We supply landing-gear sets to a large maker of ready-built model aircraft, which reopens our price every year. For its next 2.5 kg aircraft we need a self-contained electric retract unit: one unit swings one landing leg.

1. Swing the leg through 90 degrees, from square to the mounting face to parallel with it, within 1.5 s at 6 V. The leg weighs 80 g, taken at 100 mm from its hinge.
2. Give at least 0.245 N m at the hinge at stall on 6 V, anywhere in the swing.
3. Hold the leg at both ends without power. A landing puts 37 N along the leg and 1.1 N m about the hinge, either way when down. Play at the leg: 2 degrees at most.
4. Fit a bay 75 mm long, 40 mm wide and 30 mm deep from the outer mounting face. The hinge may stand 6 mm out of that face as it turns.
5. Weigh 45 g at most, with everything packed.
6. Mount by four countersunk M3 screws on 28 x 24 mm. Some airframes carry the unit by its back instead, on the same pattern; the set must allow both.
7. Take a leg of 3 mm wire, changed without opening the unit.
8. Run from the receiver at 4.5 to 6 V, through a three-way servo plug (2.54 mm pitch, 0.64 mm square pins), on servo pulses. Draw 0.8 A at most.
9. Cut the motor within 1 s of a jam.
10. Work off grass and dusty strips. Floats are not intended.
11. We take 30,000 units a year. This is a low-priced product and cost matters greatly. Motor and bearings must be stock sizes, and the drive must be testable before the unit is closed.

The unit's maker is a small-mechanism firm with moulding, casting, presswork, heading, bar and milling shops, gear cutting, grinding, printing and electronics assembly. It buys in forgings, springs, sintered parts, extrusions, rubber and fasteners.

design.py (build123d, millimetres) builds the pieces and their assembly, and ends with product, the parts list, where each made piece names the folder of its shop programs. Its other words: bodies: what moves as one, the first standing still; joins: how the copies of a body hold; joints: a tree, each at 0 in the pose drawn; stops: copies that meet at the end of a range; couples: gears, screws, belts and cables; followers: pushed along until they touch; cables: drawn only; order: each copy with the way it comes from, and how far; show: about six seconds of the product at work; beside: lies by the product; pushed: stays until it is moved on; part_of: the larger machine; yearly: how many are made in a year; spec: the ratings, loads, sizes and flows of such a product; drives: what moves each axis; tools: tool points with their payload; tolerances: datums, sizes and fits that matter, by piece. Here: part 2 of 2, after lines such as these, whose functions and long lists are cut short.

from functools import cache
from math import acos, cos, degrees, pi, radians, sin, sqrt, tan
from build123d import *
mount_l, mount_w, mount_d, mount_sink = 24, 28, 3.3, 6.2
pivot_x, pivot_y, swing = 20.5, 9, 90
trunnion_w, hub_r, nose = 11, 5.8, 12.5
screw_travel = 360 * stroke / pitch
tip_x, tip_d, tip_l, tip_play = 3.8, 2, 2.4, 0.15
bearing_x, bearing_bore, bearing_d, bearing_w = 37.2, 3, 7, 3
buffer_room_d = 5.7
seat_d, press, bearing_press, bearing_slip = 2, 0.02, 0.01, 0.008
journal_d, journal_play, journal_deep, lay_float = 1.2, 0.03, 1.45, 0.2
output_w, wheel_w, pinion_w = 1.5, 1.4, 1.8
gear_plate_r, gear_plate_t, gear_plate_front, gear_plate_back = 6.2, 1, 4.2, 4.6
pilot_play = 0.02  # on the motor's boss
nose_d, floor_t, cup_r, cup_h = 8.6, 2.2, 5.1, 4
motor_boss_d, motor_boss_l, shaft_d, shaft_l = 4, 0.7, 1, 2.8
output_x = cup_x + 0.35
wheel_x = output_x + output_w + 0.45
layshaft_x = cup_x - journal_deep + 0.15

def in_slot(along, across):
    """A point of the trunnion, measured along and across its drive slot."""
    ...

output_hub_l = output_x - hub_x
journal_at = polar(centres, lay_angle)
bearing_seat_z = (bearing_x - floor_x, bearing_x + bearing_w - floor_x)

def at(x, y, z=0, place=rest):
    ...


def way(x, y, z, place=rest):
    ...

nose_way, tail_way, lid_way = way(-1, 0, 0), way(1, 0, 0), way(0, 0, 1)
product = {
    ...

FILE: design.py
    "order": [
        {"group": "motor", "steps": [
            {"put": ["Motor can-1", "Motor end cap-1", "Motor rotor-1"]},
            {"put": ["Gear plate-1"], "from": nose_way, "travel": 6},
            {"put": ["Plate screw-1"], "from": nose_way, "travel": 6},
            {"put": ["Motor pinion-1"], "from": nose_way, "travel": 5}]},
        {"group": "layshaft", "steps": [
            {"put": ["Layshaft-1"]},
            {"put": ["Layshaft wheel-1"], "from": tail_way, "travel": 5}]},
        {"group": "trunnion", "steps": [{"put": ["Pivot bush-1"]}, {"put": ["Trunnion-1"], "from": lid_way, "travel": 16}]},  # moulded round the bush, not slid on
        {"group": "drive", "steps": [
            {"put": ["Lead screw-1"]},
            {"put": ["Buffer-1"], "from": tail_way, "travel": 9},
            {"put": ["Bearing inner ring-1", "Bearing outer ring-1"], "from": tail_way, "travel": 9},
            {"put": ["Buffer-2"], "from": tail_way, "travel": 6},
            {"put": ["Gear housing-1"], "from": tail_way, "travel": 9},
            {"put": ["Output gear-1"], "from": tail_way, "travel": 7},  # pressed to its shoulder, which preloads both buffers
            {"put": ["@layshaft"], "from": tail_way, "travel": 7},
            {"put": ["@motor"], "from": tail_way, "travel": 6},
            {"put": ["Gearbox screw-1"], "from": nose_way, "travel": 14},
            {"put": ["Drive nut-1"], "from": nose_way, "travel": 12}]},
        {"group": "works", "steps": [  # one gripper holds the drive, a rigid unit that can be run, the other the trunnion
            {"put": ["@drive"]},
            {"put": ["@trunnion"], "from": way(*in_slot(-1, 0), 0), "travel": 14}]},
        {"group": "board", "steps": [
            {"put": ["Control board-1"]},
            {"put": ["Limit switch-1", "Switch plunger-1"], "from": way(0, -1, 0), "travel": 5},
            {"put": ["Limit switch-2", "Switch plunger-2"], "from": way(0, -1, 0), "travel": 5}]},
        {"put": ["Lower case-1"]},
        {"put": ["@works"], "from": lid_way, "travel": 20},
        {"put": ["@board"], "from": lid_way, "travel": 16},  # with the nut at mid travel, clear of both plungers, and all five wires soldered on
        {"put": ["Servo plug-1", "Plug contact-1", "Plug contact-2", "Plug contact-3"], "from": [0, 0, 1], "travel": 10},  # comes crimped on the lead, which is then pressed into its exit
        {"put": ["Upper case-1"], "from": lid_way, "travel": 16},
        {"put": ["Case screw-1", "Case screw-2", "Case screw-3", "Tail screw-1"], "from": lid_way, "travel": 16},
        {"put": ["Flange-1"], "from": way(0, -1, 0), "travel": 10},
        {"put": [f"Flange screw-{n}" for n in (1, 2, 3, 4)], "from": way(0, -1, 0), "travel": 12},
        {"put": ["Spare plate-1", "Strut screw-1"], "from": [0, 0, 1], "travel": 10},
    ],
    "show": [{"move": {"screw": screw_travel}, "seconds": 1.5}, {"move": {"screw": screw_travel}, "seconds": 0.5}, {"move": {"screw": 0}, "seconds": 1.5},
             {"move": {"screw": screw_travel}, "seconds": 1.5}, {"move": {"screw": 0}, "seconds": 1.5}],
    "beside": ["Spare plate-1", "Strut screw-1"],  # packed loose; the user turns the screw into the pivot bush to clamp the strut
    "part_of": "model aircraft",
    "tolerances": {
        "Gear housing": {"datums": [[-buffer_room_d / 2 - 0.3, 1.5, bearing_seat_z[1]], [0, (bearing_d - bearing_press) / 2, -1]],
                         "features": [{"at": [0, (bearing_d - bearing_press) / 2, -1], "size": "JS7"}, {"at": [*journal_at, floor_t - journal_deep / 2], "size": "H9", "position": 0.05}]},
        "Gear plate": {"general": "ISO 2768-mK", "datums": [[0, -3, 0], [(motor_boss_d + pilot_play) / 2, 0, gear_plate_t / 2]],
                       "features": [{"at": [*journal_at, gear_plate_t / 2], "size": "H9", "position": 0.05}]},
        "Lead screw": {"features": [{"at": [(seat_d + press) / 2, 0, output_x - tip_x], "size": "js6"},
                                    {"at": [(bearing_bore - bearing_slip) / 2, 0, bearing_x + bearing_w / 2 - tip_x], "size": "js6"}]},
        "Layshaft": {"features": [{"at": [(seat_d + press) / 2, 0, wheel_x + wheel_w / 2 - layshaft_x], "size": "js6"}]},
        "Output gear": {"features": [{"at": [seat_d / 2, 0, output_hub_l], "size": "H7"}]},
        "Layshaft wheel": {"features": [{"at": [seat_d / 2, 0, wheel_w / 2], "size": "H7"}]},
    },
    "spec": {"grams": 38, "volts": 6, "mates": [["Flange-1", f"holes {mount_w}"], ["Spare plate-1", f"holes {mount_w}"]],
             "work": [{"drive": "screw", "by": "motor", "out": "swing", "travel": swing, "newtons": 245, "rated": 8.2}],  # N mm at the screw, at stall
             "loads": [{"joint": "swing", "newton_metres": 0.245},  # the motor at stall
                       {"on": "Trunnion-1", "newtons": 37, "way": nose_way, "at": at(pivot_x + nose, pivot_y)},  # along the strut: half of a 2.5 kg aircraft, landing at 3 g
                       {"joint": "swing", "newton_metres": 1.1}]},  # unpowered: 0.3 of that landing load across a leg of 100 mm
}
